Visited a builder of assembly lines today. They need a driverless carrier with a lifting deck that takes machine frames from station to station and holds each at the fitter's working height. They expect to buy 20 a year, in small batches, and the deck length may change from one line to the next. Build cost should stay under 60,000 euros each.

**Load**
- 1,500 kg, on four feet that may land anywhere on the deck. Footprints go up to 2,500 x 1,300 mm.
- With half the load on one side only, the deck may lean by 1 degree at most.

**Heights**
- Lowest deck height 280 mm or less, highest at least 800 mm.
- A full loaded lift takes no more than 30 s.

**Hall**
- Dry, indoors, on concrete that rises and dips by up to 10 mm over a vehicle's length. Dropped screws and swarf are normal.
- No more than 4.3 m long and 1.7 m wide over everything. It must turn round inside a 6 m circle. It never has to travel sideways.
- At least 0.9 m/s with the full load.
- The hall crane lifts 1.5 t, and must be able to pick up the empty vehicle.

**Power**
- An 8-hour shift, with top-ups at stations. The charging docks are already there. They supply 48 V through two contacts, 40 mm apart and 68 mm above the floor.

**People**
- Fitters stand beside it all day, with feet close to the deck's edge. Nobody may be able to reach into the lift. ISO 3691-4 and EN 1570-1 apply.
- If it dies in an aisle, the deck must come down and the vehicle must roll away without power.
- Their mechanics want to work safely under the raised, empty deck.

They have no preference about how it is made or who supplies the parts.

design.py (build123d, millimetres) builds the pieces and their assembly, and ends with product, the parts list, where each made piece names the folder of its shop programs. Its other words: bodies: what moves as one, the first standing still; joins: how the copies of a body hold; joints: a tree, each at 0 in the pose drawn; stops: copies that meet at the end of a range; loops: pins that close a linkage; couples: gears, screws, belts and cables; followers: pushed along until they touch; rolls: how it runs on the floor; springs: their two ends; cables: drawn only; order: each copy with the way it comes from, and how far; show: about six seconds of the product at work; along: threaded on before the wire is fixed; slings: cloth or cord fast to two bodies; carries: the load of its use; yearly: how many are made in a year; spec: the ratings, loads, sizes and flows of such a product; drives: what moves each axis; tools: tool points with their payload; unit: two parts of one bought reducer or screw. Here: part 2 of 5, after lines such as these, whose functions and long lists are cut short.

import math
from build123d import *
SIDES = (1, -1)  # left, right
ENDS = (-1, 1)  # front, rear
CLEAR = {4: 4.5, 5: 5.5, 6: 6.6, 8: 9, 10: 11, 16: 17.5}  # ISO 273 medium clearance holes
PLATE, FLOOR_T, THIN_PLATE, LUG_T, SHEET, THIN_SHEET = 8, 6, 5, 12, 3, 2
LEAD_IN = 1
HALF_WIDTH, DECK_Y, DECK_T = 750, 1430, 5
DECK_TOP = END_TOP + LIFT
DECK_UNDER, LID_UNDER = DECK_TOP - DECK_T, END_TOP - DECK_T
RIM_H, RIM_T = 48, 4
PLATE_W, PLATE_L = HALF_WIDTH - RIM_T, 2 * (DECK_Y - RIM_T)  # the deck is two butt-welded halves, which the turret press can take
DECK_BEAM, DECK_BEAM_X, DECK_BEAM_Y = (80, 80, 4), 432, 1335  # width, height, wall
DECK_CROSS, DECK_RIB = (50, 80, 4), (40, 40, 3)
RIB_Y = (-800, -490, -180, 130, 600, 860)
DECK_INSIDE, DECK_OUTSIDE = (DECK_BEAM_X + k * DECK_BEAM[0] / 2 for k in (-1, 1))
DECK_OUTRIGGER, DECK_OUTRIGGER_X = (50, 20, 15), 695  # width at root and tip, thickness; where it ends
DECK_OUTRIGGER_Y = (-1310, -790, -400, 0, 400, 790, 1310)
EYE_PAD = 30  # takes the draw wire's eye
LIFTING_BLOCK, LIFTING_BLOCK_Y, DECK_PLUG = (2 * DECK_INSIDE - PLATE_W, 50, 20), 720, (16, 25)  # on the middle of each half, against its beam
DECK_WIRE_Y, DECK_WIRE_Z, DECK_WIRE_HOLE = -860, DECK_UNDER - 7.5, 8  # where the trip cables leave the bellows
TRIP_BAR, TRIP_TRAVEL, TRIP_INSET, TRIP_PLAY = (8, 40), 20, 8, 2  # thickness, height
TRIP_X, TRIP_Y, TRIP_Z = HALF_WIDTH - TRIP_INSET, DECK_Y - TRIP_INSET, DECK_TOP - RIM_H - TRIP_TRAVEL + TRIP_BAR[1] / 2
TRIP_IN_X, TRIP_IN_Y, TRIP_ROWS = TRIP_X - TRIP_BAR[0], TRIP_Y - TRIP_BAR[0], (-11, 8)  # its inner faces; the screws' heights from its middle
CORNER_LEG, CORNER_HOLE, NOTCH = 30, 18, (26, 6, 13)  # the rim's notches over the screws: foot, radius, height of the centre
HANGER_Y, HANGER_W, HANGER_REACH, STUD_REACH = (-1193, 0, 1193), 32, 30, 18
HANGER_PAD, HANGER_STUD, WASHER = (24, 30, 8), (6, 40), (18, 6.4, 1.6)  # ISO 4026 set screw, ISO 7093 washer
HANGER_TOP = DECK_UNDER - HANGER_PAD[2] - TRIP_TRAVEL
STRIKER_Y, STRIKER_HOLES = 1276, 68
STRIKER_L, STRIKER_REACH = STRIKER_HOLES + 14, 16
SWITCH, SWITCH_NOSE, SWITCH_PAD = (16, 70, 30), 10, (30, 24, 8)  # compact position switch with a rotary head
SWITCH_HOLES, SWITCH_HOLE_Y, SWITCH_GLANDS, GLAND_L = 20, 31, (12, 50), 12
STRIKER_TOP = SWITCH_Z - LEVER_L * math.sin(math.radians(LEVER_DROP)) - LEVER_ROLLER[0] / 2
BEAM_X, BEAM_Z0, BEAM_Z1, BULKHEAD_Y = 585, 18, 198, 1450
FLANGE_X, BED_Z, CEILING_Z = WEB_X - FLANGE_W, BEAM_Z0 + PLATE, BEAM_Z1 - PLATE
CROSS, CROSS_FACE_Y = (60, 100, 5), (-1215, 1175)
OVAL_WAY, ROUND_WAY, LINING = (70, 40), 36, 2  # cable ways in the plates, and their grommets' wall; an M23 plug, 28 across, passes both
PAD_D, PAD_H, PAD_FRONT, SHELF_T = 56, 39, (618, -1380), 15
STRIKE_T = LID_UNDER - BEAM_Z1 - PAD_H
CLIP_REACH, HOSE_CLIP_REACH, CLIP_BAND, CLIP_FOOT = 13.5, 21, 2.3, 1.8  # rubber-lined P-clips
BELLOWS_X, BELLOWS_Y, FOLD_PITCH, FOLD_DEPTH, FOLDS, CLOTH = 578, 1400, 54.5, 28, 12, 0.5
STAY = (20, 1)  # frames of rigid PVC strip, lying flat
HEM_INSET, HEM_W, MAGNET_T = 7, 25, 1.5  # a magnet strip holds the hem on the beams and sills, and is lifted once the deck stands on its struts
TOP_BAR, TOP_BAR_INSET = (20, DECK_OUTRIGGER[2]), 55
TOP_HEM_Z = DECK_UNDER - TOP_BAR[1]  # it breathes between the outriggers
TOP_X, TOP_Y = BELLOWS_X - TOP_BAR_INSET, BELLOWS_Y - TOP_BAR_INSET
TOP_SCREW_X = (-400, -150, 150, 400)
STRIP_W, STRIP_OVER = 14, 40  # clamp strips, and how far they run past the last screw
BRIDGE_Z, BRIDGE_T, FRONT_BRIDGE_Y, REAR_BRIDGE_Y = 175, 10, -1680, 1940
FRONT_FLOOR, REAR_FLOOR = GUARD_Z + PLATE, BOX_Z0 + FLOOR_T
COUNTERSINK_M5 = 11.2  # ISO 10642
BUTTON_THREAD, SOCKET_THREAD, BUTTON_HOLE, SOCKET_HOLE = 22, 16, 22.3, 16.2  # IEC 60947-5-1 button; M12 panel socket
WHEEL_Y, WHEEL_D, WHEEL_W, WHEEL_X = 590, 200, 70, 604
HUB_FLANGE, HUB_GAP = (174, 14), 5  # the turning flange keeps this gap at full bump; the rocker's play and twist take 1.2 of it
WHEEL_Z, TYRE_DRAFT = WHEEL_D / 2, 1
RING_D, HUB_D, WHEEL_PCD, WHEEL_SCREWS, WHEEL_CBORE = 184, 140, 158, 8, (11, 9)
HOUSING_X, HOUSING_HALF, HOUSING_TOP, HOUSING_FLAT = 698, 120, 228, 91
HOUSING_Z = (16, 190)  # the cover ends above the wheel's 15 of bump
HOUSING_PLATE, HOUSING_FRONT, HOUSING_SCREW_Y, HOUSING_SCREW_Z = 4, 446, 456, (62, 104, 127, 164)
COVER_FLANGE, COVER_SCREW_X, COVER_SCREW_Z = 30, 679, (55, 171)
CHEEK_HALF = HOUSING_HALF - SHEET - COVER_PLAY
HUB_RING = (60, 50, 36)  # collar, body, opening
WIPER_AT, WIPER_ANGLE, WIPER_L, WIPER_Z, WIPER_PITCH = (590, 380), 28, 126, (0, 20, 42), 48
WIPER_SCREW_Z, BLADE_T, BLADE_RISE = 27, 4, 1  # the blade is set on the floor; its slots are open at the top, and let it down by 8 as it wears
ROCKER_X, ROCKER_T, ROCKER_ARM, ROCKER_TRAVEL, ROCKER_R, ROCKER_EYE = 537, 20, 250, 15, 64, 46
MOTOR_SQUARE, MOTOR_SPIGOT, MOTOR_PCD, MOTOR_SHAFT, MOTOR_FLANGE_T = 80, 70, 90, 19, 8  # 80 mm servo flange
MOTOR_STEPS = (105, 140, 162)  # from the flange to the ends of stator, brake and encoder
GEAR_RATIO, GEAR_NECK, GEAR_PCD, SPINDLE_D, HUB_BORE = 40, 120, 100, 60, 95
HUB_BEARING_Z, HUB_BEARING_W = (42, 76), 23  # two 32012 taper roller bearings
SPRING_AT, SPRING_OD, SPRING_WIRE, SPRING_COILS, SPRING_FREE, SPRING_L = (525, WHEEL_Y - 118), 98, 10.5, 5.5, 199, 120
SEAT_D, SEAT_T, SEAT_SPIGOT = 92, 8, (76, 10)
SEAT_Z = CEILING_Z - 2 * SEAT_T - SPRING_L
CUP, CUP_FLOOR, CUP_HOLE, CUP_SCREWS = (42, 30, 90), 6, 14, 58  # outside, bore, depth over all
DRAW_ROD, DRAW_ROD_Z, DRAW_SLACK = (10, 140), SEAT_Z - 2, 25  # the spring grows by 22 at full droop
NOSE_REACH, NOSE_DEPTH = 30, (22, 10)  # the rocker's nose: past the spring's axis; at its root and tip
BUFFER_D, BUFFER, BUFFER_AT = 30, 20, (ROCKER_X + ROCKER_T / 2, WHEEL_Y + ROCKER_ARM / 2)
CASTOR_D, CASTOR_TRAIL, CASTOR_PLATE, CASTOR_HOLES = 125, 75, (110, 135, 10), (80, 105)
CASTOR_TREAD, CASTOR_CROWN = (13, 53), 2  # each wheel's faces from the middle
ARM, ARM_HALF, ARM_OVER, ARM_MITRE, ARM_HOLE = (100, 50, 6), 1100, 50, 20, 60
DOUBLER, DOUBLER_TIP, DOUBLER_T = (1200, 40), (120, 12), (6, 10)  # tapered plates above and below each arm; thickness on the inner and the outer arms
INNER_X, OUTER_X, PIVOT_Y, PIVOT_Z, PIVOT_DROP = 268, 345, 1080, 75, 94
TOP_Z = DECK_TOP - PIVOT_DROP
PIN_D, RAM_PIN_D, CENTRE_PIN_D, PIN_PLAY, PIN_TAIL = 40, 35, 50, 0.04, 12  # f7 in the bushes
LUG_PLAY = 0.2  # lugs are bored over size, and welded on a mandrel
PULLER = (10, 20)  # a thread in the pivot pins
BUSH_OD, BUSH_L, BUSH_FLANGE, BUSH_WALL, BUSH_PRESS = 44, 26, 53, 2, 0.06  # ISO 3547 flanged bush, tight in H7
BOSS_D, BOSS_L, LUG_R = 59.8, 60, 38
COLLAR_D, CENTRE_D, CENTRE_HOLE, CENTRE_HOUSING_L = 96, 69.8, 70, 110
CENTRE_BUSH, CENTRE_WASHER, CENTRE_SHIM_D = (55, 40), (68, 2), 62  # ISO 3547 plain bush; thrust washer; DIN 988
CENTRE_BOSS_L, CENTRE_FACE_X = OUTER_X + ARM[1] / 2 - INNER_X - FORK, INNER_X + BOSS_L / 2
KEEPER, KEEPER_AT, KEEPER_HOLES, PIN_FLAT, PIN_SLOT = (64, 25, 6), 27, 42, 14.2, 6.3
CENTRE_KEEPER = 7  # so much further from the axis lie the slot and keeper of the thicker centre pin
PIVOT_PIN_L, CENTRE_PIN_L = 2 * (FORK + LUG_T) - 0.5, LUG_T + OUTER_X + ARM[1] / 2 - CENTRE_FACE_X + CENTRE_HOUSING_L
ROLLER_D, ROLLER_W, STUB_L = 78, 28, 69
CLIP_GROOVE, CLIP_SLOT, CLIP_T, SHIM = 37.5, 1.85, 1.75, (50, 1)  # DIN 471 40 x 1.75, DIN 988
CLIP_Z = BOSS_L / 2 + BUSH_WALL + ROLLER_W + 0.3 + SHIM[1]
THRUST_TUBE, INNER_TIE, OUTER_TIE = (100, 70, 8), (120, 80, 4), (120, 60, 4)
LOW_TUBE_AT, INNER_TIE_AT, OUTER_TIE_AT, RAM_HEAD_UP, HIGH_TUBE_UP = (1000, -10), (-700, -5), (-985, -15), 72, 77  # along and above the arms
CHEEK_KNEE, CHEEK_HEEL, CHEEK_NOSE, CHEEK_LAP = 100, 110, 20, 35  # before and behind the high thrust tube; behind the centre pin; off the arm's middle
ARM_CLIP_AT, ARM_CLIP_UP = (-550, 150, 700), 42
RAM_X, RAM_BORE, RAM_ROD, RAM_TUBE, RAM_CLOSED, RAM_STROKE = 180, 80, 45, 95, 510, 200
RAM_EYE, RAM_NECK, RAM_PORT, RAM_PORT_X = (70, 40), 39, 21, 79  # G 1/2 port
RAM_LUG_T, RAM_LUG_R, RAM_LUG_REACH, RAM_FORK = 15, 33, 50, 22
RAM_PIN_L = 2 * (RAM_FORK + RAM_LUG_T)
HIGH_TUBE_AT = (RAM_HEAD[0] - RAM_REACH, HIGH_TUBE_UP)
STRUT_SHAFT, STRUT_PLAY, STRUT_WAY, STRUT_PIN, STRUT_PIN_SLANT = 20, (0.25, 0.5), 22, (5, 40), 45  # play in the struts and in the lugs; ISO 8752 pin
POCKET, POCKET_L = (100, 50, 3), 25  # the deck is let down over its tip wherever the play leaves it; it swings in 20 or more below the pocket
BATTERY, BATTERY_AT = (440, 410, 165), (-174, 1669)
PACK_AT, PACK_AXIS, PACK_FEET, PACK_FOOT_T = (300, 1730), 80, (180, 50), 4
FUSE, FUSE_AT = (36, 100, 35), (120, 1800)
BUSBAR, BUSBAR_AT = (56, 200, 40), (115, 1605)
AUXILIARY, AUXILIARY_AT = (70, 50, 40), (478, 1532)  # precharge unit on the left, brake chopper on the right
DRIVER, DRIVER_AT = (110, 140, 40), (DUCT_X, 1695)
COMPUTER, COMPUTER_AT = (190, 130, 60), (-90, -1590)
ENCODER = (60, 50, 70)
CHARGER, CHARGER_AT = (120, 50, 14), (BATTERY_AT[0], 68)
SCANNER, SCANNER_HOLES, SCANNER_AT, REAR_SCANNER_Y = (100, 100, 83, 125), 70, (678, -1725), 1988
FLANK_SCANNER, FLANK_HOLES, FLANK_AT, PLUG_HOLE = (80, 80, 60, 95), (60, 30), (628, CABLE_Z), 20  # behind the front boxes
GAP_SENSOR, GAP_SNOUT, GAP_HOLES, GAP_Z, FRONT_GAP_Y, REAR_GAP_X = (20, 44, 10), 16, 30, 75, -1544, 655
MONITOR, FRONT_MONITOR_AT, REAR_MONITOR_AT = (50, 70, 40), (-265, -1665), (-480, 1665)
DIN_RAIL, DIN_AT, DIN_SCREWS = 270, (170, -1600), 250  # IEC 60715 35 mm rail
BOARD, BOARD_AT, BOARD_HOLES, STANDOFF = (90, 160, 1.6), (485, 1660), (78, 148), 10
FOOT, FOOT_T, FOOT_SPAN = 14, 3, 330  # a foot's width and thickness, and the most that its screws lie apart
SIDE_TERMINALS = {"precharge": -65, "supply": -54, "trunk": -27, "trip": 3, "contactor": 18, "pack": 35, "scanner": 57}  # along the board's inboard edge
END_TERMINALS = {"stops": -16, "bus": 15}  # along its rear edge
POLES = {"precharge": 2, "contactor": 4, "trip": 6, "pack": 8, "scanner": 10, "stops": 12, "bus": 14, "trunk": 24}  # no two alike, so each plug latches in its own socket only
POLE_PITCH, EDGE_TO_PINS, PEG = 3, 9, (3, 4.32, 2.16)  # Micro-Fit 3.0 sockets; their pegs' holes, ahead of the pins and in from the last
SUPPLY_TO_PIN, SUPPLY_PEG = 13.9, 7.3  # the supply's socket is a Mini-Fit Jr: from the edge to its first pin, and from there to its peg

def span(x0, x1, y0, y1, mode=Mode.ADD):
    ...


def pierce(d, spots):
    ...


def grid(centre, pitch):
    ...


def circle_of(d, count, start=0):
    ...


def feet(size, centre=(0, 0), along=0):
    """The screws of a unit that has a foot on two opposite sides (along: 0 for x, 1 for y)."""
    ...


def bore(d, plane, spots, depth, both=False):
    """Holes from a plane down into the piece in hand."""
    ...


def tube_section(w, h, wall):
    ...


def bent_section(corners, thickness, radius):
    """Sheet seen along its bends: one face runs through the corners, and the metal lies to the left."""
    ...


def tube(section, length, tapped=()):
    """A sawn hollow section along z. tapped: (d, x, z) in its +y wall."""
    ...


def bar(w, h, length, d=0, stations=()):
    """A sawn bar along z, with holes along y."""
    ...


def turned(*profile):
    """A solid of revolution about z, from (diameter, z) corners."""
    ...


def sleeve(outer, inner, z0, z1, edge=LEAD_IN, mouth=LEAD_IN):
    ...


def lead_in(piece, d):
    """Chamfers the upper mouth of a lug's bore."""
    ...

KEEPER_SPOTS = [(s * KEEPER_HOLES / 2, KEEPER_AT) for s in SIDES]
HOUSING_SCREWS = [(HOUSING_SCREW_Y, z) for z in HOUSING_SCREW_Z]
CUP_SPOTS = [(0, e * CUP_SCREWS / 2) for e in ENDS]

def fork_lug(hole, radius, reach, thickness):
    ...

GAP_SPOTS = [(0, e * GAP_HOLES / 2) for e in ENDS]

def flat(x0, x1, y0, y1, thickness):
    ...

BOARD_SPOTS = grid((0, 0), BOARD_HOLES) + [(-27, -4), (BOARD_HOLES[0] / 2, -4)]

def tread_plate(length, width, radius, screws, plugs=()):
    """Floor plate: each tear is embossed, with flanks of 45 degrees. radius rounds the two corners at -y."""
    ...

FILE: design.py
def make_housing_plate():
    """It lies on the side web, in front of the cheeks and over them, and shuts the hood toward the bellows."""
    front, back = WHEEL_Y - HOUSING_HALF + SHEET - 0.5, WHEEL_Y + HOUSING_HALF
    shoulder, over = BEAM_Z1 + 2, HOUSING_Z[1] + 0.5
    with BuildPart() as plate:
        with BuildSketch():
            Polygon((HOUSING_FRONT, WIPER_Z[2] + 2), (front, WIPER_Z[2] + 2), (front, over), (back, over), (back, shoulder), (WHEEL_Y + HOUSING_FLAT, HOUSING_TOP),
                    (HOUSING_FRONT + HOUSING_TOP - shoulder, HOUSING_TOP), (HOUSING_FRONT, shoulder), align=None)
            pierce(CLEAR[6], HOUSING_SCREWS)
            pierce(HUB_FLANGE[0] + 2 * HUB_GAP, [(WHEEL_Y, WHEEL_Z + ROCKER_TRAVEL)])
        extrude(amount=HOUSING_PLATE)
    return plate.part


HOOD_X = BEAM_X + HOUSING_PLATE + 0.5
HOOD_L = HOUSING_X - SHEET - HOOD_X


def make_wheel_hood():
    drop = HOUSING_Z[1] + 3 - HOUSING_TOP
    section = bent_section([(HOUSING_HALF, drop), (HOUSING_FLAT, 0), (-HOUSING_FLAT, 0), (-HOUSING_HALF, drop)], SHEET, SHEET)
    with BuildPart() as hood:
        with BuildSketch():
            add(section)
        extrude(amount=HOOD_L / 2, both=True)
    return hood.part


def make_hub_ring():
    (collar, body, opening), back, front = HUB_RING, -2 * SHEET, 2
    return turned((opening + 1, back), (body - 1, back), (body, back + 0.5), (body, 0), (collar, 0), (collar, front - 0.5), (collar - 1, front), (opening + 1, front), (opening, front - 0.5), (opening, back + 0.5))


WIPER_SPOTS = [(WIPER_L / 2 + k * WIPER_PITCH, WIPER_SCREW_Z) for k in (-1, 0, 1)]


def make_left_wiper_bracket():
    """x runs along the blade, from its inner end."""
    section = bent_section([(130, WIPER_Z[2]), (0, WIPER_Z[2]), (0, WIPER_Z[1])], SHEET, SHEET)
    cheek = WHEEL_Y - CHEEK_HALF
    back = [Vector(x - WIPER_AT[0], y - WIPER_AT[1]).rotate(Axis.Z, -WIPER_ANGLE) for x, y in ((HOUSING_X - COVER_FLANGE - 8, cheek), (BEAM_X, cheek))]
    start = (WIPER_AT[0] - BEAM_X) / math.sin(math.radians(WIPER_ANGLE))
    with BuildPart() as bracket:
        with BuildSketch(Plane.YZ):
            add(section)
        extrude(amount=WIPER_L)
        with BuildSketch():
            Polygon((0, -1), (WIPER_L, -1), (WIPER_L, start), *back, (0, start), align=None)
        extrude(amount=WIPER_Z[2], mode=Mode.INTERSECT)
        bore(CLEAR[6], Plane.XZ, WIPER_SPOTS, SHEET)
    return bracket.part


def make_right_wiper_bracket():
    left = make_left_wiper_bracket()
    with BuildPart() as bracket:
        add(left)
        mirror(about=Plane.YZ, mode=Mode.REPLACE)
    return bracket.part


BLADE_HALF, BLADE_TOP = WIPER_L / 2 - 2, WIPER_Z[2] - 2 * SHEET - BLADE_RISE
BLADE_SPOTS = [(x - WIPER_L / 2, z) for x, z in WIPER_SPOTS]


def make_wiper_blade():
    with BuildPart() as blade:
        with BuildSketch():
            span(-BLADE_HALF, BLADE_HALF, WIPER_Z[0], BLADE_TOP)
            with Locations(*[(x, BLADE_TOP) for x, _ in BLADE_SPOTS]):
                SlotCenterToCenter(2 * (BLADE_TOP - WIPER_SCREW_Z + BLADE_RISE), CLEAR[6], rotation=90, mode=Mode.SUBTRACT)
        extrude(amount=BLADE_T)
    return blade.part


def make_wiper_backing():
    with BuildPart() as strip:
        with BuildSketch():
            span(-BLADE_HALF, BLADE_HALF, WIPER_Z[1] - 1, BLADE_TOP)
            pierce(6, BLADE_SPOTS)
        extrude(amount=THIN_PLATE)
    return strip.part


def make_rocker():
    """About the wheel's axis; x runs to the pivot."""
    gap = BUFFER + ROCKER_TRAVEL / 2
    low, high, waist, seat = BED_Z + gap - WHEEL_Z, CEILING_Z - gap - WHEEL_Z, ROCKER_ARM / 2 + BUFFER, SEAT_Z - WHEEL_Z
    tip, root = SPRING_AT[1] - WHEEL_Y - NOSE_REACH, -ROCKER_R - 6
    with BuildPart() as rocker:
        with BuildSketch():
            Circle(ROCKER_R)
            Polygon((0, low), (waist, low), (ROCKER_ARM, -ROCKER_EYE), (ROCKER_ARM, ROCKER_EYE), (waist, high), (0, high), align=None)
            with Locations((ROCKER_ARM, 0)):
                Circle(ROCKER_EYE)
            Polygon((0, 0), (-ROCKER_R, 0), (-ROCKER_R, seat + 6), (root, seat), (tip, seat), (tip, seat - NOSE_DEPTH[1]), (root, seat - NOSE_DEPTH[0]), (0, -ROCKER_R), align=None)  # the nose that carries the spring
            pierce(MOTOR_SPIGOT, [(0, 0)])
            pierce(ARM_HOLE, [(ROCKER_ARM, 0)])
            pierce(CLEAR[10], circle_of(GEAR_PCD, 4))
            pierce(6, circle_of(MOTOR_PCD, 4, 45))
        extrude(amount=ROCKER_T)
    return rocker.part


SEAT_H = SEAT_T + SEAT_SPIGOT[1]
SEAT_RIM = [(SEAT_D - 1, 0), (SEAT_D, 0.5), (SEAT_D, SEAT_T), (SEAT_SPIGOT[0], SEAT_T), (SEAT_SPIGOT[0], SEAT_H - 2), (SEAT_SPIGOT[0] - 4, SEAT_H)]


def make_spring_seat():
    return turned((DRAW_ROD[0], 0), *SEAT_RIM, (DRAW_ROD[0], SEAT_H))


def make_spring_cup():
    outer, inner, depth = CUP
    blank = turned((inner, 0), *SEAT_RIM, (outer, SEAT_H), (outer, depth - LEAD_IN), (outer - 2 * LEAD_IN, depth), (CUP_HOLE, depth), (CUP_HOLE, depth - CUP_FLOOR), (inner, depth - CUP_FLOOR))
    with BuildPart() as cup:
        add(blank)
        bore(8, Plane.XY.offset(SEAT_H), CUP_SPOTS, SEAT_H)
    return cup.part


def make_rocker_spring():
    with BuildPart() as spring:
        with BuildSketch():
            Circle(SPRING_OD / 2)
            pierce(SPRING_OD - 2 * SPRING_WIRE, [(0, 0)])
        extrude(amount=SPRING_L)
    return spring.part


def make_wheel_ring():
    blank = sleeve(RING_D, HUB_D, 0, WHEEL_W, 0)
    with BuildPart() as ring:
        add(blank)
        with Locations(*[(x, y, WHEEL_W) for x, y in circle_of(WHEEL_PCD, WHEEL_SCREWS)]):
            CounterBoreHole(CLEAR[6] / 2, WHEEL_CBORE[0] / 2, WHEEL_CBORE[1], WHEEL_W)
    return ring.part


def make_tyre():
    shoulder = WHEEL_D - WHEEL_W * math.tan(math.radians(TYRE_DRAFT))
    blank = turned((RING_D, 0), (shoulder, 0), (WHEEL_D, WHEEL_W / 2), (shoulder, WHEEL_W), (RING_D, WHEEL_W))
    with BuildPart() as tyre:
        add(blank)
        fillet(tyre.edges().filter_by(GeomType.CIRCLE).group_by(SortBy.RADIUS)[1], 4)
    return tyre.part


# ---------------------------------------------------------------- scissor

def make_scissor_arm():
    w, h, wall = ARM
    section, end, slant = tube_section(*ARM), ARM_HALF + ARM_OVER, w * math.tan(math.radians(ARM_MITRE))
    with BuildPart() as arm:
        extrude(section, amount=end + w, both=True)
        with BuildSketch(Plane.XZ):
            Polygon((-w, -end - slant), (w, -end + slant), (w, end + slant), (-w, end - slant), align=None)
        extrude(amount=h, both=True, mode=Mode.INTERSECT)
        bore(ARM_HOLE, Plane.XZ, [(0, e * ARM_HALF) for e in ENDS], h, both=True)
        bore(CENTRE_HOLE, Plane.XZ, [(0, 0)], h, both=True)
        bore(5, Plane.XZ.offset(h / 2), [(ARM_CLIP_UP - CLIP_REACH, z) for z in ARM_CLIP_AT], wall)
    return arm.part


def doubler(thickness):
    (length, width), (taper, tip) = DOUBLER, DOUBLER_TIP
    half = [(length / 2 - taper, -width / 2), (length / 2, -tip / 2), (length / 2, tip / 2), (length / 2 - taper, width / 2)]
    with BuildPart() as plate:
        with BuildSketch():
            Polygon(*half, *[(-x, -y) for x, y in half], align=None)
        extrude(amount=thickness)
    return plate.part


def make_inner_doubler():
    return doubler(DOUBLER_T[0])


def make_arm_doubler():
    return doubler(DOUBLER_T[1])


def make_bush_boss():
    return sleeve(BOSS_D, BUSH_OD, -BOSS_L / 2, BOSS_L / 2, mouth=1.5)


def make_centre_boss():
    """The collar's outer face, which takes the keeper, lies on z = 0."""
    end = -LUG_T - CENTRE_BOSS_L
    blank = turned((CENTRE_PIN_D + 2, 0), (COLLAR_D - 2, 0), (COLLAR_D, -1), (COLLAR_D, -LUG_T), (CENTRE_D, -LUG_T), (CENTRE_D, end + 1), (CENTRE_D - 2, end),
                   (CENTRE_PIN_D + 2, end), (CENTRE_PIN_D, end + 1), (CENTRE_PIN_D, -1))
    with BuildPart() as boss:
        add(blank)
        bore(8, Plane.XY, [(x, y + CENTRE_KEEPER) for x, y in KEEPER_SPOTS], LUG_T)
    return boss.part


def make_centre_housing():
    """It stands inward from the inner arm, and holds two bushes far apart."""
    return sleeve(CENTRE_D, CENTRE_BUSH[0], -CENTRE_HOUSING_L, 0, mouth=1.5)


def make_stub_axle():
    journal, half = PIN_D - PIN_PLAY, BOSS_L / 2
    return turned((0, -half), (BOSS_D - 2, -half), (BOSS_D, 1 - half), (BOSS_D, half), (journal, half), (journal, CLIP_Z), (CLIP_GROOVE, CLIP_Z), (CLIP_GROOVE, CLIP_Z + CLIP_SLOT),
                  (journal, CLIP_Z + CLIP_SLOT), (journal, STUB_L - LEAD_IN), (journal - 2 * LEAD_IN, STUB_L), (0, STUB_L))


def make_roller():
    return sleeve(ROLLER_D, BUSH_OD, 0, ROLLER_W, mouth=1.5)


def pin(d, length, floor=PIN_FLAT):
    """It enters along -z; the keeper lies on z = 0, in the slot on the +y side."""
    blank = sleeve(d - PIN_PLAY, 0, -length, PIN_TAIL)
    with BuildPart() as piece:
        add(blank)
        with BuildSketch():
            span(-d, d, floor, d)
        extrude(amount=PIN_SLOT, mode=Mode.SUBTRACT)
    return piece.part


def make_pivot_pin():
    blank = pin(PIN_D, PIVOT_PIN_L)
    with BuildPart() as piece:
        add(blank)
        bore(PULLER[0], Plane.XY.offset(PIN_TAIL), [(0, 0)], PULLER[1])
    return piece.part


def make_centre_pin():
    return pin(CENTRE_PIN_D, CENTRE_PIN_L, PIN_FLAT + CENTRE_KEEPER)


def make_ram_pin():
    return pin(RAM_PIN_D, RAM_PIN_L)


def make_keeper():
    with BuildPart() as keeper:
        with BuildSketch():
            with Locations((0, KEEPER_AT)):
                RectangleRounded(*KEEPER[:2], 3)
            pierce(CLEAR[8], KEEPER_SPOTS)
        extrude(amount=KEEPER[2])
    return keeper.part


INNER_GAP, OUTER_GAP = 2 * INNER_X - ARM[1], 2 * OUTER_X - ARM[1]


def make_low_thrust_tube():
    return tube(THRUST_TUBE, INNER_GAP)


def make_high_thrust_tube():
    return tube(THRUST_TUBE, OUTER_GAP - 2 * LUG_T)


def make_inner_tie():
    return tube(INNER_TIE, INNER_GAP)


def make_outer_tie():
    return tube(OUTER_TIE, OUTER_GAP)


def make_thrust_cheek():
    """Its nose passes under a rib of the lowered deck, and takes the cylinders' thrust straight into the centre boss, on which it is saddled"""
    top, head, boss = HIGH_TUBE_AT[1] + THRUST_TUBE[1] / 2, THRUST_TUBE[0] / 2 + 8, -HIGH_TUBE_AT[0]
    nose = boss + CHEEK_NOSE
    with BuildPart() as cheek:
        with BuildSketch():
            Polygon((nose, -CHEEK_LAP), (CHEEK_HEEL, -CHEEK_LAP), (CHEEK_HEEL, CHEEK_LAP), (head, top), (-head, top), (-CHEEK_KNEE, HIGH_TUBE_UP), (nose, CHEEK_LAP), align=None)
            pierce(CENTRE_HOLE, [(boss, 0)])
        extrude(amount=LUG_T)
    return cheek.part


def make_ram_lug():
    return fork_lug(RAM_PIN_D + LUG_PLAY, RAM_LUG_R, RAM_LUG_REACH, RAM_LUG_T)


# ---------------------------------------------------------------- lifting deck, trip frame and bellows clamps

DECK_HALF = (PLATE_L, PLATE_W, 0, [], [(e * LIFTING_BLOCK_Y, 0) for e in ENDS])


def make_deck_plate():
    """One half; its length runs along x."""
    return tread_plate(*DECK_HALF)


CORNER_X, CORNER_Y = ([e * (inner - CORNER_HOLE) for e in ENDS] for inner in (TRIP_IN_X, TRIP_IN_Y))


def rim(half, notches):
    (foot, radius, high), edge = NOTCH, DECK_TOP - RIM_H
    with BuildPart() as strip:
        with BuildSketch():
            span(-half, half, edge, DECK_TOP)
            with Locations(*[(u, edge) for u in notches]):
                Polygon((-foot / 2, 0), (foot / 2, 0), (radius, high), (-radius, high), align=None, mode=Mode.SUBTRACT)
            pierce(2 * radius, [(u, edge + high) for u in notches])
        extrude(amount=RIM_T)
    return strip.part


def make_long_rim():
    return rim(DECK_Y, [*HANGER_Y, *CORNER_Y])


def make_short_rim():
    return rim(HALF_WIDTH - RIM_T, CORNER_X)


SWITCH_SPOTS = [(k * SWITCH_HOLES / 2, 0) for k in (-1, 1)]

def make_switch_pad():
    with BuildPart() as pad:
        with BuildSketch():
            Rectangle(*SWITCH_PAD[:2])
            pierce(4, SWITCH_SPOTS)
        extrude(amount=SWITCH_PAD[2])
    return pad.part


def make_hanger_pad():
    with BuildPart() as pad:
        with BuildSketch():
            Rectangle(*HANGER_PAD[:2])
            pierce(HANGER_STUD[0], [(0, 0)])
        extrude(amount=HANGER_PAD[2])
    return pad.part


def make_deck_beam():
    blank = tube(DECK_BEAM, 2 * DECK_BEAM_Y)
    with BuildPart() as beam:
        add(blank)
        bore(2 * DECK_WIRE_HOLE, Plane.YZ, [(DECK_BEAM[1] / 2 - 20, -DECK_WIRE_Y)], DECK_BEAM[0], both=True)
    return beam.part


def make_deck_cross_tube():
    return tube(DECK_CROSS, 2 * DECK_INSIDE)


def make_deck_rib():
    return tube(DECK_RIB, 2 * DECK_INSIDE)


def make_deck_outrigger():
    root, tip, thickness = DECK_OUTRIGGER
    with BuildPart() as rib:
        with BuildSketch():
            Polygon((DECK_OUTSIDE, -root / 2), (DECK_OUTRIGGER_X, -tip / 2), (DECK_OUTRIGGER_X, tip / 2), (DECK_OUTSIDE, root / 2), align=None)
            pierce(5, [(TOP_X, 0)])
        extrude(amount=thickness)
    return rib.part


def make_strut_pocket():
    return tube(POCKET, POCKET_L)


def make_eye_pad():
    with BuildPart() as pad:
        with BuildSketch():
            Rectangle(EYE_PAD, EYE_PAD)
            pierce(5, [(0, 0)])
        extrude(amount=PLATE)
    return pad.part


def make_lifting_block():
    with BuildPart() as block:
        with BuildSketch():
            Rectangle(*LIFTING_BLOCK[:2])
            pierce(DECK_PLUG[0], [(0, 0)])
        extrude(amount=LIFTING_BLOCK[2])
    return block.part


PACKER_L = RIB_Y[0] - DECK_RIB[0] / 2 - CROSS_FACE_Y[0]


def make_track_packer():
    blank = tube(DECK_RIB, PACKER_L)
    with BuildPart() as packer:
        add(blank)
        bore(2 * DECK_WIRE_HOLE, Plane.YZ, [(0, CROSS_FACE_Y[0] + PACKER_L / 2 - DECK_WIRE_Y)], DECK_RIB[0], both=True)
    return packer.part


def make_deck_lug():
    up, back = DECK_UNDER - TOP_Z, CROSS_FACE_Y[1] - PIVOT_Y
    with BuildPart() as lug:
        with BuildSketch():
            Circle(LUG_R)
            Polygon((-LUG_R, 0), (LUG_R, 0), (back, up - DECK_CROSS[1] + 10), (back, up), (-LUG_R, up), align=None)
            pierce(PIN_D + LUG_PLAY, [(0, 0)])
            pierce(8, KEEPER_SPOTS)
        extrude(amount=LUG_T)
        lead_in(lug, PIN_D + LUG_PLAY)
    return lug.part


def make_strike_plate():
    return flat(-PAD_D / 2, PAD_D / 2, -PAD_D / 2, PAD_D / 2, STRIKE_T)


def make_short_top_bar():
    return bar(*TOP_BAR, 2 * DECK_OUTSIDE, 5, TOP_SCREW_X)


def clamp_strip(half, stations):
    with BuildPart() as strip:
        with BuildSketch():
            RectangleRounded(2 * half, STRIP_W, 2)
            pierce(CLEAR[5], [(u, 0) for u in stations])
        extrude(amount=SHEET)
    return strip.part


def make_long_clamp_strip():
    return clamp_strip(DECK_OUTRIGGER_Y[-1] + STRIP_OVER, DECK_OUTRIGGER_Y)


def make_short_clamp_strip():
    return clamp_strip(TOP_X - TOP_BAR[0] / 2, TOP_SCREW_X)


def trip_bar(half, corners, stations=()):
    """Along z, mitred at both ends; +x is its outer face."""
    thick, high = TRIP_BAR
    with BuildPart() as piece:
        with BuildSketch(Plane.XZ):
            Polygon((thick / 2, -half), (thick / 2, half), (-thick / 2, half - thick), (-thick / 2, thick - half), align=None)
        extrude(amount=high / 2, both=True)
        bore(4, Plane.YZ, [(y, z) for z in corners for y in TRIP_ROWS] + [(TRIP_ROWS[0], z) for z in stations], thick, both=True)
    return piece.part


STRIKER_SPOTS = [(k * STRIKER_HOLES / 2, TRIP_ROWS[0]) for k in (-1, 1)]


def make_long_trip_bar():
    return trip_bar(TRIP_Y, CORNER_Y, [*HANGER_Y, *[e * STRIKER_Y + u for e in ENDS for u, _ in STRIKER_SPOTS]])


def make_short_trip_bar():
    return trip_bar(TRIP_X, CORNER_X)


def make_trip_corner():
    section = bent_section([(0, CORNER_LEG), (0, 0), (CORNER_LEG, 0)], THIN_SHEET, THIN_SHEET)
    with BuildPart() as corner:
        with BuildSketch():
            add(section)
        extrude(amount=TRIP_BAR[1] / 2 - 1, both=True)
        for face in (Plane.XZ, Plane.YZ):
            bore(CLEAR[4], face, [(CORNER_HOLE, z) for z in TRIP_ROWS], THIN_SHEET, both=True)
    return corner.part


def trip_angle(length, top, reach, spots):
    """Its back lies on z = 0, against the trip bar; its shelf stands inward at the height top."""
    section = bent_section([(1 - TRIP_BAR[1] / 2, 0), (top - TRIP_Z, 0), (top - TRIP_Z, reach)], THIN_SHEET, THIN_SHEET)
    with BuildPart() as angle:
        with BuildSketch(Plane.YZ):
            add(section)
        extrude(amount=length / 2, both=True)
        bore(CLEAR[4], Plane.XY, spots, THIN_SHEET, both=True)
    return angle.part


def make_hanger():
    blank = trip_angle(HANGER_W, HANGER_TOP, HANGER_REACH, [(0, TRIP_ROWS[0])])
    with BuildPart() as hanger:
        add(blank)
        bore(HANGER_STUD[0] + 2 * TRIP_PLAY, Plane.ZX.offset(HANGER_TOP - TRIP_Z), [(STUD_REACH, 0)], THIN_SHEET)
    return hanger.part


def make_striker():
    return trip_angle(STRIKER_L, STRIKER_TOP, STRIKER_REACH, STRIKER_SPOTS)


def pegs(socket):
    reach = (POLES[socket] / 2 - 1) * POLE_PITCH / 2 - PEG[2]
    return (-reach, reach) if POLES[socket] > 6 else (0,)


def make_interface_board():
    inset = EDGE_TO_PINS - PEG[1]
    with BuildPart() as board:
        with BuildSketch():
            RectangleRounded(*BOARD[:2], 3)
            pierce(3.2, BOARD_SPOTS)
            pierce(PEG[0], [(inset - BOARD[0] / 2, y + u) for socket, y in SIDE_TERMINALS.items() if socket in POLES for u in pegs(socket)])
            pierce(PEG[0], [(SUPPLY_TO_PIN - SUPPLY_PEG - BOARD[0] / 2, SIDE_TERMINALS["supply"])])
            pierce(PEG[0], [(x + u, BOARD[1] / 2 - inset) for socket, x in END_TERMINALS.items() for u in pegs(socket)])
        extrude(amount=BOARD[2])
    return board.part


# ---------------------------------------------------------------- standard parts

PANEL_NUT_H = 5
UP = (Align.CENTER, Align.CENTER, Align.MIN)
DOWN = (Align.CENTER, Align.CENTER, Align.MAX)
CAP_HEAD = {4: (7, 3), 6: (10, 5), 8: (13, 6), 10: (16, 8)}  # ISO 4762: head, key
BUTTON_HEAD = {3: (5.7, 1.65, 2), 4: (7.6, 2.2, 2.5), 5: (9.5, 2.75, 3), 6: (10.5, 3.3, 4)}  # ISO 7380: head, height, key


def screw(d, length, head, key, socket):
    """head: (diameter, z) corners from the shank up to the top."""
    blank = turned((0, -length), (0.8 * d, -length), (d, 0.1 * d - length), *head, (0, head[-1][1]))
    with BuildPart() as piece:
        add(blank)
        with BuildSketch(Plane.XY.offset(head[-1][1])):
            RegularPolygon(key / 2, 6, major_radius=False)
        extrude(amount=-socket, mode=Mode.SUBTRACT)
    return piece.part


def cap_screw(d, length):
    head, key = CAP_HEAD[d]
    return screw(d, length, [(d, 0), (head, 0), (head, 0.9 * d), (0.9 * head, d)], key, 0.55 * d)


def button_screw(d, length):
    head, high, key = BUTTON_HEAD[d]
    return screw(d, length, [(d, 0), (head, 0), (head, 0.15 * high), (0.9 * head, 0.4 * high), (0.7 * head, 0.75 * high), (0.45 * head, high)], key, 0.6 * high)


FLANGE_HEAD = {6: (14.2, 1.1, 10, 6.6), 8: (18, 1.2, 13, 8.1), 10: (21.8, 1.5, 15, 13.5)}  # DIN 6921 bolts, DIN 6926 nut: flange, its edge, flats, height


def flange_head(d, hole):
    rim, edge, flats, high = FLANGE_HEAD[d]
    flange = turned((0, 0), (rim, 0), (rim, edge), (flats - 1, 2 * edge), (0, 2 * edge))
    with BuildPart() as head:
        add(flange)
        with BuildSketch():
            RegularPolygon(flats / 2, 6, major_radius=False)
        extrude(amount=high)
        if hole:
            Hole(d / 2)
    return head.part


def flange_bolt(d, length):
    head, shank = flange_head(d, hole=False), turned((0, -length), (0.8 * d, -length), (d, 0.1 * d - length), (d, 0), (0, 0))
    with BuildPart() as bolt:
        add([head, shank])
    return bolt.part


def make_deck_plug():
    d, length = DECK_PLUG
    return screw(d, length, [(d, 0)], 8, 8)


def make_draw_rod():
    return sleeve(DRAW_ROD[0], 0, -DRAW_ROD[1], 0, 0.6)


def make_strut_pin():
    d, length = STRUT_PIN
    blank = sleeve(d, d - 2, -length, 0, 0.5, 0)
    with BuildPart() as piece:
        add(blank)
        with Locations((0, -d / 2, 0)):
            Box(0.6, d, length, align=DOWN, mode=Mode.SUBTRACT)
    return piece.part


def make_lid_screw():
    return screw(5, 12, [(5, (5 - COUNTERSINK_M5) / 2), (COUNTERSINK_M5, 0)], 3, 2)


def make_bezel_screw():
    return turned((0, -13), (0.7, -13), (3.5, -10.2), (3.5, 0), (6.6, 0), (6.6, 1.7), (4.5, 2.9), (0, 2.9))


def make_hanger_stud():
    d, length = HANGER_STUD
    return screw(d, length, [(d, 0)], 3, 15)


def hexagon(flats, height, hole):
    with BuildPart() as piece:
        with BuildSketch():
            RegularPolygon(flats / 2, 6, major_radius=False)
            pierce(hole, [(0, 0)])
        extrude(amount=height)
    return piece.part


LOCK_NUT = {6: (10, 5.2, 9.4, 7), 10: (16, 8.4, 15, 11.4)}  # ISO 7040: flats, their height; collar, height over all


def lock_nut(d):
    flats, low, ring, high = LOCK_NUT[d]
    body, collar = hexagon(flats, low, d), sleeve(ring, d, low, high, 0, 0)
    with BuildPart() as nut:
        add([body, collar])
    return nut.part


def make_panel_nut():
    return hexagon(27, PANEL_NUT_H, BUTTON_THREAD)


def make_socket_nut():
    return hexagon(19, PANEL_NUT_H, SOCKET_THREAD)


def make_standoff():
    with BuildPart() as standoff:
        with BuildSketch():
            RegularPolygon(5.5 / 2, 6, major_radius=False)
        extrude(amount=STANDOFF)
        Cylinder(1.5, 6, align=DOWN)
        bore(3, Plane.XY.offset(STANDOFF), [(0, 0)], 7)
    return standoff.part


def make_bush():
    back = BUSH_OD + BUSH_PRESS
    return turned((PIN_D, BUSH_WALL - BUSH_L), (BUSH_OD - 0.7, BUSH_WALL - BUSH_L), (back, BUSH_WALL - BUSH_L + 1), (back, 0), (BUSH_FLANGE, 0), (BUSH_FLANGE, BUSH_WALL), (PIN_D + 2, BUSH_WALL), (PIN_D, BUSH_WALL - 1))


def make_centre_bush():
    back, length = CENTRE_BUSH[0] + BUSH_PRESS, CENTRE_BUSH[1]
    return turned((CENTRE_PIN_D, -length), (back - 0.8, -length), (back, 1 - length), (back, -1), (back - 0.8, 0), (CENTRE_PIN_D + 1, 0), (CENTRE_PIN_D, -0.5))


def flat_ring(outer, inner, thickness):
    return sleeve(outer, inner, 0, thickness, 0, 0)


def make_roller_circlip():
    inner, back, lug = CLIP_GROOVE / 2, 4.4, 6
    with BuildPart() as clip:
        with BuildSketch():
            with Locations((0, 0.2 * back)):
                Circle(inner + 0.8 * back)
            span(-8, 8, -inner - lug + 1, 0)
            pierce(CLIP_GROOVE, [(0, 0)])
            span(-2.8, 2.8, -inner - lug, 0, Mode.SUBTRACT)
            pierce(2.5, [(s * 5.3, -inner - lug / 2 + 1) for s in SIDES])
        extrude(amount=CLIP_T)
    return clip.part


def p_clip(d, reach=CLIP_REACH):
    """The cable runs along y; the screw is at +x."""
    with BuildPart() as clip:
        with BuildSketch(Plane.XZ):
            with Locations((0, d / 2 + CLIP_BAND)):
                Circle(d / 2 + CLIP_BAND)
            span(0, reach + 6, 0, CLIP_FOOT)
            pierce(d + 0.4, [(0, d / 2 + CLIP_BAND)])
        extrude(amount=6, both=True)
        bore(5.3, Plane.XY, [(reach, 0)], 2, both=True)
    return clip.part


def make_grommet():
    hole, wall = 2 * DECK_WIRE_HOLE, DECK_BEAM[2]
    return turned((8, -wall - 4), (hole - 1, -wall - 4), (hole + 1.4, -wall - 1), (hole + 1.4, -wall), (hole, -wall), (hole, 0), (hole + 4, 0), (hole + 2, 2), (8, 2))


def plate_grommet(way, wall):
    """Its flange lies on z = 0 and its lip catches behind the plate."""
    with BuildPart() as grommet:
        for grow, z, height, mode in ((4, 0, 2, Mode.ADD), (0, -wall, wall, Mode.ADD), (0.7, -wall - 2, 2, Mode.ADD), (-LINING, -wall - 2, wall + 4, Mode.SUBTRACT)):
            with BuildSketch(Plane.XY.offset(z)):
                if way == ROUND_WAY:
                    Circle(way / 2 + grow)
                else:
                    SlotOverall(way[0] + 2 * grow, way[1] + 2 * grow)
            extrude(amount=height, mode=mode)
    return grommet.part


def make_buffer():
    return turned((0, -PLATE), (8, -PLATE), (8, 0), (BUFFER_D, 0), (BUFFER_D, BUFFER - 2), (BUFFER_D - 4, BUFFER), (0, BUFFER))


# ---------------------------------------------------------------- bought units

def hem_band(z, thickness):
    with BuildPart() as band:
        with BuildSketch(Plane.XY.offset(z)):
            Rectangle(2 * (BELLOWS_X - HEM_INSET), 2 * (BELLOWS_Y - HEM_INSET))
            Rectangle(2 * (BELLOWS_X - HEM_INSET - HEM_W), 2 * (BELLOWS_Y - HEM_INSET - HEM_W), mode=Mode.SUBTRACT)
        extrude(amount=thickness)
    return band.part


def make_hem_magnet():
    return hem_band(BEAM_Z1, MAGNET_T)


def make_bellows():
    first, hem = TOP_HEM_Z - CLOTH - FOLDS * FOLD_PITCH, BEAM_Z1 + MAGNET_T + CLOTH
    outside = [(HEM_INSET, hem)] + [(FOLD_DEPTH * (1 - k % 2), first + k * FOLD_PITCH / 2) for k in range(2 * FOLDS + 1)]
    skins = [Solid.make_loft([Wire.make_rect(2 * (BELLOWS_X - inset - wall), 2 * (BELLOWS_Y - inset - wall), Plane.XY.offset(z)) for inset, z in outside], ruled=True) for wall in (0, CLOTH)]
    band = hem_band(BEAM_Z1 + MAGNET_T, CLOTH)
    with BuildPart() as bellows:
        add(skins[0])
        add(skins[1], mode=Mode.SUBTRACT)
        add(band)
        with BuildSketch(*[Plane.XY.offset(z) for inset, z in outside if inset == 0]):  # the stays
            Rectangle(2 * BELLOWS_X - CLOTH, 2 * BELLOWS_Y - CLOTH)
            Rectangle(2 * (BELLOWS_X - STAY[0]), 2 * (BELLOWS_Y - STAY[0]), mode=Mode.SUBTRACT)
        extrude(amount=STAY[1] / 2, both=True)
        with BuildSketch(Plane.XY.offset(TOP_HEM_Z - CLOTH)):  # the flange under the deck
            Rectangle(2 * (BELLOWS_X - FOLD_DEPTH), 2 * (BELLOWS_Y - FOLD_DEPTH))
            Rectangle(2 * TOP_X - TOP_BAR[0], 2 * TOP_Y - TOP_BAR[0], mode=Mode.SUBTRACT)
            pierce(CLEAR[5], [(s * TOP_X, y) for s in SIDES for y in DECK_OUTRIGGER_Y] + [(x, e * TOP_Y) for e in ENDS for x in TOP_SCREW_X])
        extrude(amount=CLOTH)
    return bellows.part


POWER_PLUG, SIGNAL_PLUG = 26, 16  # M23 and M12 sockets
MOTOR_PLUGS, MOTOR_PLUG_Y = [-(a + b) / 2 for a, b in zip(MOTOR_STEPS, MOTOR_STEPS[1:])], MOTOR_SQUARE / 2 + 18  # power with brake, encoder


def motor_section(z0, z1, cavity, plugs=(), inset=0):
    """A length of the motor's case; the flange face is z = 0. plugs: diameter, z, and the end of the vehicle that each faces."""
    with BuildPart() as case:
        with BuildSketch(Plane.XY.offset(z0)):
            RectangleRounded(MOTOR_SQUARE - inset, MOTOR_SQUARE - inset, 4)
            with Locations(*grid((0, 0), (MOTOR_SQUARE, MOTOR_SQUARE))):  # room for the driver
                RectangleRounded(30, 30, 6, mode=Mode.SUBTRACT)
        extrude(amount=z1 - z0)
        bore(cavity, Plane.XY.offset(z1), [(0, 0)], z1 - z0 - 5 * (inset > 0))
        for d, z, e in plugs:
            with Locations(Plane((0, e * MOTOR_PLUG_Y, z), z_dir=(0, e, 0))):
                Cylinder(d / 2, MOTOR_PLUG_Y - MOTOR_SQUARE / 2 + 3, align=DOWN)
    return case.part


def make_motor_stator():
    case = motor_section(-MOTOR_STEPS[0], -MOTOR_FLANGE_T, 45)
    with BuildPart() as stator:
        add(case)
        with BuildSketch():
            RectangleRounded(MOTOR_SQUARE, MOTOR_SQUARE, 6)
            pierce(CLEAR[6], circle_of(MOTOR_PCD, 4, 45))
        extrude(amount=-MOTOR_FLANGE_T)
        Cylinder(MOTOR_SPIGOT / 2 - 0.02, 3, align=UP)
        bore(20.1, Plane.XY, [(0, 0)], MOTOR_FLANGE_T, both=True)
    return stator.part


def make_motor_brake():
    return motor_section(-MOTOR_STEPS[1], -MOTOR_STEPS[0], 15.1, [(POWER_PLUG, MOTOR_PLUGS[0], 1)])


def make_motor_encoder():
    return motor_section(-MOTOR_STEPS[2], -MOTOR_STEPS[1], 15.1, [(SIGNAL_PLUG, MOTOR_PLUGS[1], e) for e in ENDS], 4)  # forward to the safety controller, back to the driver


def make_motor_rotor():
    tail, core = 8 - MOTOR_STEPS[2], (0.2 - MOTOR_STEPS[0], -MOTOR_FLANGE_T - 0.2)
    blank = turned((0, tail), (15, tail), (15, core[0]), (44, core[0]), (44, core[1]), (20, core[1]), (20, 3), (MOTOR_SHAFT, 3), (MOTOR_SHAFT, 34), (MOTOR_SHAFT - 2, 35), (0, 35))
    with BuildPart() as rotor:
        add(blank)
        with Locations((MOTOR_SHAFT / 2, 0, 22)):  # DIN 6885 key
            Box(5, 6, 22)
    return rotor.part


HUB_Z = WHEEL_X - ROCKER_X - ROCKER_T  # the gearbox's z runs outward from the rocker's face
HUB_END = HUB_Z + WHEEL_W + 10


def make_gearbox_spindle():
    neck, end = HUB_Z - HUB_FLANGE[1] - 2, HUB_BEARING_Z[1] + HUB_BEARING_W
    blank = turned((37, -6), (MOTOR_SPIGOT - 1, -6), (MOTOR_SPIGOT - 0.04, -5.5), (MOTOR_SPIGOT - 0.04, 0), (GEAR_NECK, 0), (GEAR_NECK, neck), (85, neck), (85, HUB_BEARING_Z[0] - 2), (68, HUB_BEARING_Z[0] - 2),
                   (68, HUB_BEARING_Z[0]), (SPINDLE_D, HUB_BEARING_Z[0]), (SPINDLE_D, end), (20.1, end), (20.1, 26.2), (37, 26.2))
    with BuildPart() as spindle:
        add(blank)
        bore(10, Plane.XY, circle_of(GEAR_PCD, 4), 20, both=True)
    return spindle.part


def make_gearbox_hub():
    face, first, second = HUB_Z - HUB_FLANGE[1], HUB_BEARING_Z[0] + HUB_BEARING_W, HUB_BEARING_Z[1]
    blank = turned((105, face), (HUB_FLANGE[0], face), (HUB_FLANGE[0], HUB_Z), (HUB_D - 0.04, HUB_Z), (HUB_D - 0.04, HUB_Z + WHEEL_W), (HUB_D - 16, HUB_Z + WHEEL_W), (HUB_D - 16, HUB_END - 2), (HUB_D - 20, HUB_END),
                   (0, HUB_END), (0, HUB_END - 6), (HUB_BORE, HUB_END - 6), (HUB_BORE, second), (HUB_BORE - 8, second), (HUB_BORE - 8, first), (HUB_BORE, first), (HUB_BORE, face + 7), (105, face + 7))
    with BuildPart() as hub:
        add(blank)
        bore(6, Plane.XY.offset(HUB_Z), circle_of(WHEEL_PCD, WHEEL_SCREWS), HUB_FLANGE[1])
        with BuildSketch(Plane.XY.offset(HUB_END)):  # a key through the hub ring throws the gears out, and a dead vehicle is pushed away
            RegularPolygon(4, 6, major_radius=False)
        extrude(amount=-4, mode=Mode.SUBTRACT)
    return hub.part


def make_gearbox_sun():
    gear = HUB_BEARING_Z[1] + HUB_BEARING_W + 0.2
    blank = turned((MOTOR_SHAFT, -12), (36, -12), (36, 26), (20, 26), (20, gear), (30, gear), (30, HUB_END - 7), (0, HUB_END - 7), (0, 17), (MOTOR_SHAFT, 17))
    with BuildPart() as sun:
        add(blank)
        with Locations((MOTOR_SHAFT / 2, 0, 2)):
            Box(5.6, 6, 28, mode=Mode.SUBTRACT)
    return sun.part


def make_bearing_cone():
    return turned((SPINDLE_D, 0), (87.9, 0), (79.9, HUB_BEARING_W), (SPINDLE_D, HUB_BEARING_W))


def make_bearing_cup():
    return turned((88, 0), (HUB_BORE, 0), (HUB_BORE, HUB_BEARING_W), (80, HUB_BEARING_W))


def make_hub_seal():
    return turned((83, 2), (105, 0), (105, 7), (101, 7), (101, 3), (83, 4))


CASTOR_DROP = BRIDGE_Z - CASTOR_D / 2


def make_castor_plate():
    race = turned((0, 0), (100, 0), (100, -24), (40, -24), (40, -32), (52, -32), (52, -36), (0, -36))
    with BuildPart() as plate:
        with BuildSketch():
            RectangleRounded(*CASTOR_PLATE[:2], 8)
            pierce(CLEAR[10], grid((0, 0), CASTOR_HOLES))
        extrude(amount=-CASTOR_PLATE[2])
        add(race)
    return plate.part


def make_castor_fork():
    head = turned((40.2, -24.1), (104, -24.1), (104, -42), (0, -42), (0, -36.2), (52.2, -36.2), (52.2, -31.9), (40.2, -31.9))
    half = [(25, CASTOR_TREAD[1] - 5.8), (38, CASTOR_TREAD[1] - 5.8), (38, CASTOR_TREAD[1] - 1), (0, CASTOR_TREAD[1] - 1)]
    axle = turned(*[(d, -z) for d, z in reversed(half)], *half)
    with BuildPart() as fork:
        with BuildSketch(Plane.YZ):
            Polygon((-42, -41), (CASTOR_TRAIL - 24, -CASTOR_DROP), (CASTOR_TRAIL + 24, -CASTOR_DROP), (50, -41), align=None)
            with Locations((CASTOR_TRAIL, -CASTOR_DROP)):
                Circle(24)
        extrude(amount=CASTOR_TREAD[0] - 2, both=True)
        add([head, Pos(0, CASTOR_TRAIL, -CASTOR_DROP) * Rot(0, 90, 0) * axle])
    return fork.part


def make_castor_wheel():
    """Each of the twins turns by itself, on a crowned tread."""
    (inner, outer), r = CASTOR_TREAD, CASTOR_D / 2
    with BuildPart() as wheel:
        with BuildSketch(Plane.XZ):
            with BuildLine():
                tread = ThreePointArc((r - CASTOR_CROWN, inner), (r, (inner + outer) / 2), (r - CASTOR_CROWN, outer))
                Polyline(tread @ 1, (50, outer), (47, outer - 6), (12.55, outer - 6), (12.55, inner - 1.8), (22, inner - 1.8), (22, inner), tread @ 0)
            make_face()
        revolve(axis=Axis.Z)
    return wheel.part


def ram_eye(x, way):
    with BuildPart() as eye:
        with BuildSketch(Plane.XZ):
            with Locations((x, 0)):
                Circle(RAM_EYE[0] / 2)
            span(x, x + way * RAM_NECK, -0.4 * RAM_EYE[0], 0.4 * RAM_EYE[0])
            pierce(RAM_PIN_D + 0.1, [(x, 0)])
        extrude(amount=RAM_EYE[1] / 2, both=True)
    return eye.part


RAM_PORT_Z = RAM_TUBE / 2 + 10


def make_cylinder_barrel():
    """The rear pin lies along y; the rod points to +x and the port faces +z."""
    front, base = RAM_CLOSED - RAM_NECK - 12, RAM_NECK + 36
    eye = ram_eye(0, 1)
    tube_wall = turned((0, RAM_NECK), (RAM_TUBE - 4, RAM_NECK), (RAM_TUBE, RAM_NECK + 2), (RAM_TUBE, front - 2), (RAM_TUBE - 4, front), (RAM_ROD + 0.1, front), (RAM_ROD + 0.1, base + 64 + RAM_STROKE), (RAM_BORE, base + 64 + RAM_STROKE), (RAM_BORE, base), (0, base))
    with BuildPart() as barrel:
        add([eye, Rot(0, 90, 0) * tube_wall])
        with Locations((RAM_PORT_X, 0, RAM_PORT_Z)):
            Cylinder(RAM_PORT / 2 + 4, 16, align=DOWN)
        bore(RAM_PORT, Plane.XY.offset(RAM_PORT_Z), [(RAM_PORT_X, 0)], 12)
        bore(7, Plane.XY.offset(RAM_PORT_Z), [(RAM_PORT_X, 0)], 20)
    return barrel.part


def make_cylinder_rod():
    tail, end = RAM_NECK + 36, RAM_CLOSED - RAM_NECK + 2
    eye, rod = ram_eye(RAM_CLOSED, -1), turned((0, tail), (RAM_BORE - 0.1, tail), (RAM_BORE - 0.1, tail + 64), (RAM_ROD, tail + 64), (RAM_ROD, end), (0, end))
    with BuildPart() as piece:
        add([eye, Rot(0, 90, 0) * rod])
    return piece.part


VALVE_OUTLET = (-32, 0, 18)


def make_burst_valve():
    with BuildPart() as valve:
        with BuildSketch():
            RegularPolygon(13.5, 6, major_radius=False, rotation=30)
        extrude(amount=30)
        Cylinder(RAM_PORT / 2, 11, align=DOWN)
        with Locations(Plane.YZ.location * Pos(0, VALVE_OUTLET[2])):
            Cylinder(9.5, -VALVE_OUTLET[0], align=DOWN)
    return valve.part


PACK_PORTS = [(-78, 12, PACK_AXIS + 32), (-78, -18, PACK_AXIS + 32)]
PACK_STUDS = [(k * 18, -190, PACK_AXIS + 68) for k in (-1, 1)]
PACK_PLUG, HOLD_VALVE, PRESSURE_SENSOR = ((x, 0, PACK_AXIS + 78) for x in (0, 40, -40))


def make_power_pack():
    """Motor to the front, valve block on its foot, tank to the rear."""
    motor = turned((0, -225), (96, -225), (114, -215), (114, -60), (100, -60), (100, -40), (0, -40))
    tank = turned((0, 40), (124, 40), (124, 55), (140, 60), (140, 255), (120, 270), (0, 270))
    with BuildPart() as pack:
        with BuildSketch():
            RectangleRounded(PACK_FEET[0] + 22, 80, 6)
            pierce(CLEAR[6], grid((0, 0), PACK_FEET))
        extrude(amount=PACK_FOOT_T)
        Box(120, 80, PACK_AXIS + 55, align=UP)
        add([Pos(0, 0, PACK_AXIS) * Rot(-90, 0, 0) * body for body in (motor, tank)])
        with Locations(PACK_PLUG, HOLD_VALVE):  # two lowering valves in series
            Cylinder(18, 30, align=DOWN)
        with Locations(PRESSURE_SENSOR):
            Cylinder(11, 30, align=DOWN)
        with Locations((0, 215, PACK_AXIS + 88)):  # filler and breather
            Cylinder(17, 25, align=DOWN)
        with Locations(*PACK_STUDS):
            Cylinder(7, 20, align=DOWN)
        with Locations(*[Pos(port) * Rot(0, 90, 0) for port in PACK_PORTS]):
            Cylinder(10, 20, align=UP)
    return pack.part


def unit(size, along=0, hole=5, studs=(), plugs=(), power_plugs=(), fins=0, all_holes=True):
    """A cased unit on two feet. studs: (x, y) on its top; plugs: (mouth, direction)."""
    w, d, h = size
    with BuildPart() as case:
        with BuildSketch():
            RectangleRounded(w + 2 * FOOT * (along == 0), d + 2 * FOOT * (along == 1), 3)
            pierce(CLEAR[hole], feet(size, along=along)[::1 if all_holes else 3])
        extrude(amount=FOOT_T)
        with BuildSketch():
            RectangleRounded(w, d, 4)
        extrude(amount=h)
        if fins:
            with Locations((0, 0, h)):
                with GridLocations(w / (fins + 1), 0, fins, 1):
                    Box(w / (fins + 1) / 2, d, 6, align=DOWN, mode=Mode.SUBTRACT)
        for x, y in studs:
            with Locations((x, y, h)):
                Cylinder(6, STUD, align=UP)
        for socket_d, sockets in ((SIGNAL_PLUG, plugs), (POWER_PLUG, power_plugs)):
            for mouth, way in sockets:
                with Locations(Plane(mouth, z_dir=way)):
                    Cylinder(socket_d / 2, PLUG + 1, align=DOWN)
    return case.part


STUD, PLUG = 10, 14
FUSE_STUDS, CONTACTOR_STUDS = [(0, -30), (0, 30)], [(-15, 15), (15, 15), (15, -15), (-15, -15)]  # in, out, coil, tap for the controls
WAY_PITCH, STUD_ROWS = 28, {"pump": -1, "right": 0, "left": 1, "battery": 2}  # minus and plus side by side; the battery's plus is the unswitched tap
BUSBAR_STUDS = {way: [(k * WAY_PITCH / 2, row * WAY_PITCH) for k in (-1, 1)] for way, row in STUD_ROWS.items()} | {"contactor": [(WAY_PITCH / 2, 3 * WAY_PITCH)]}
BUSBAR_PLUGS = [((k * WAY_PITCH / 2, row * WAY_PITCH, BUSBAR[2] + PLUG), (0, 0, 1)) for k, row in ((-1, -3), (-1, -2), (1, -3))]  # two poles each: controls, chopper, precharge
BATTERY_PLUGS = [((BATTERY[0] / 2 + PLUG, y, 135), (1, 0, 0)) for y in (FUSE_AT[1] + FUSE_STUDS[0][1] - BATTERY_AT[1], BUSBAR_AT[1] + BUSBAR_STUDS["battery"][0][1] - BATTERY_AT[1])]  # plus, minus
BATTERY_PLUGS += [((x, BATTERY[1] / 2 + PLUG, z), (0, 1, 0)) for x, z in ((0, CHARGER_AT[1] - REAR_FLOOR), (-120, 135))]  # charge, data
PRECHARGE_PLUGS = [((-AUXILIARY[0] / 2 - PLUG, y, 22), (-1, 0, 0)) for y in (-12, 12)]  # power, coil
CHOPPER_PLUG = ((AUXILIARY[0] / 2 + PLUG, 12, 22), (1, 0, 0))
DRIVER_PLUGS = [((x, e * (DRIVER[1] / 2 + PLUG), 22), (0, e, 0)) for x, e in ((0, -1), (25, -1), (-13, 1), (13, 1), (-39, 1), (39, 1))]  # motor, encoder, minus, plus, and two alike for the bus
MONITOR_PLUGS = [((MONITOR[0] / 2 + PLUG, y, 22), (1, 0, 0)) for y in (-22, 0, 22)]  # right sensor, left sensor, supply and safety outputs
COMPUTER_PLUGS = [((x, COMPUTER[1] / 2 + PLUG, 35), (0, 1, 0)) for x in (-60, -20, 20, 60)]
DATA_PLUGS = [((s * (COMPUTER[0] / 2 + PLUG), 0, 35), (s, 0, 0)) for s in SIDES]  # Ethernet from the front scanners

ENCODER_PLUG = ((0, -ENCODER[1] / 2 - PLUG, 30), (0, -1, 0))


def din_module(size):
    """It hooks over both lips of a 35 mm rail that runs along x; terminal strips lie along its top."""
    w, d, h = size
    with BuildPart() as module:
        with BuildSketch(Plane.YZ):
            span(-d / 2, d / 2, 3, h - 15)
            span(-d / 2 + 20, d / 2 - 20, 3, h)
            span(-17.6, 17.6, 6.4, 7.5, Mode.SUBTRACT)
            span(-16.9, 16.9, 0, 7.5, Mode.SUBTRACT)
        extrude(amount=w / 2, both=True)
    return module.part


def make_din_rail():
    with BuildPart() as rail:
        with BuildSketch(Plane.YZ):
            span(-13.5, 13.5, 0, 7.5)
            span(-17.5, 17.5, 6.5, 7.5)
            span(-12.5, 12.5, 1, 7.5, Mode.SUBTRACT)
        extrude(amount=DIN_RAIL / 2, both=True)
        bore(CLEAR[5], Plane.XY, [(k * DIN_SCREWS / 2, 0) for k in (-1, 1)], 1, both=True)
    return rail.part


SCANNER_PLUG, SCANNER_DATA = ((x, SCANNER[1] / 2 + PLUG, 35) for x in (0, -20))  # supply and safety outputs; Ethernet
FLANK_PLUG = (0, FLANK_SCANNER[1] / 2 + PLUG, FLANK_SCANNER[2] / 2)
FLANK_SPOTS = grid(FLANK_PLUG[::2], FLANK_HOLES)


def scanner(size, corner, plugs, face, spots):
    w, d, body, top = size
    optics = turned((0, body), (0.66 * w, body), (0.76 * w, top - 6), (0.76 * w, top), (0, top))
    with BuildPart() as case:
        with BuildSketch():
            RectangleRounded(w, d, corner)
        extrude(amount=body)
        add(optics)
        with Locations(*[Plane(mouth, z_dir=(0, 1, 0)) for mouth in plugs]):
            Cylinder(8, PLUG + 1, align=DOWN)
        bore(5, face, spots, 12, both=True)
    return case.part


def make_scanner():
    return scanner(SCANNER, 12, (SCANNER_PLUG, SCANNER_DATA), Plane.XY, grid((0, 0), (SCANNER_HOLES, SCANNER_HOLES)))


def make_flank_scanner():
    return scanner(FLANK_SCANNER, 4, (FLANK_PLUG,), Plane.XZ.offset(-FLANK_SCANNER[1] / 2), FLANK_SPOTS)


def make_gap_sensor():
    """Its back lies on z = 0; the lead leaves at the side."""
    w, h, t = GAP_SENSOR
    with BuildPart() as sensor:
        with BuildSketch():
            RectangleRounded(w, h, 4)
            pierce(CLEAR[4], GAP_SPOTS)
        extrude(amount=t)
        Cylinder(GAP_SNOUT / 2, t + PLATE, align=UP)
    return sensor.part


DEVICE_BACK, STOP_DEPTH, KEY_SWITCH, GRIP_H = 34, 47, (38, 14), 10


def panel_device(front, thread=BUTTON_THREAD):
    return turned((0, -DEVICE_BACK), (thread - 3, -DEVICE_BACK), (thread - 3, -16), (thread, -16), (thread, 0), *front)
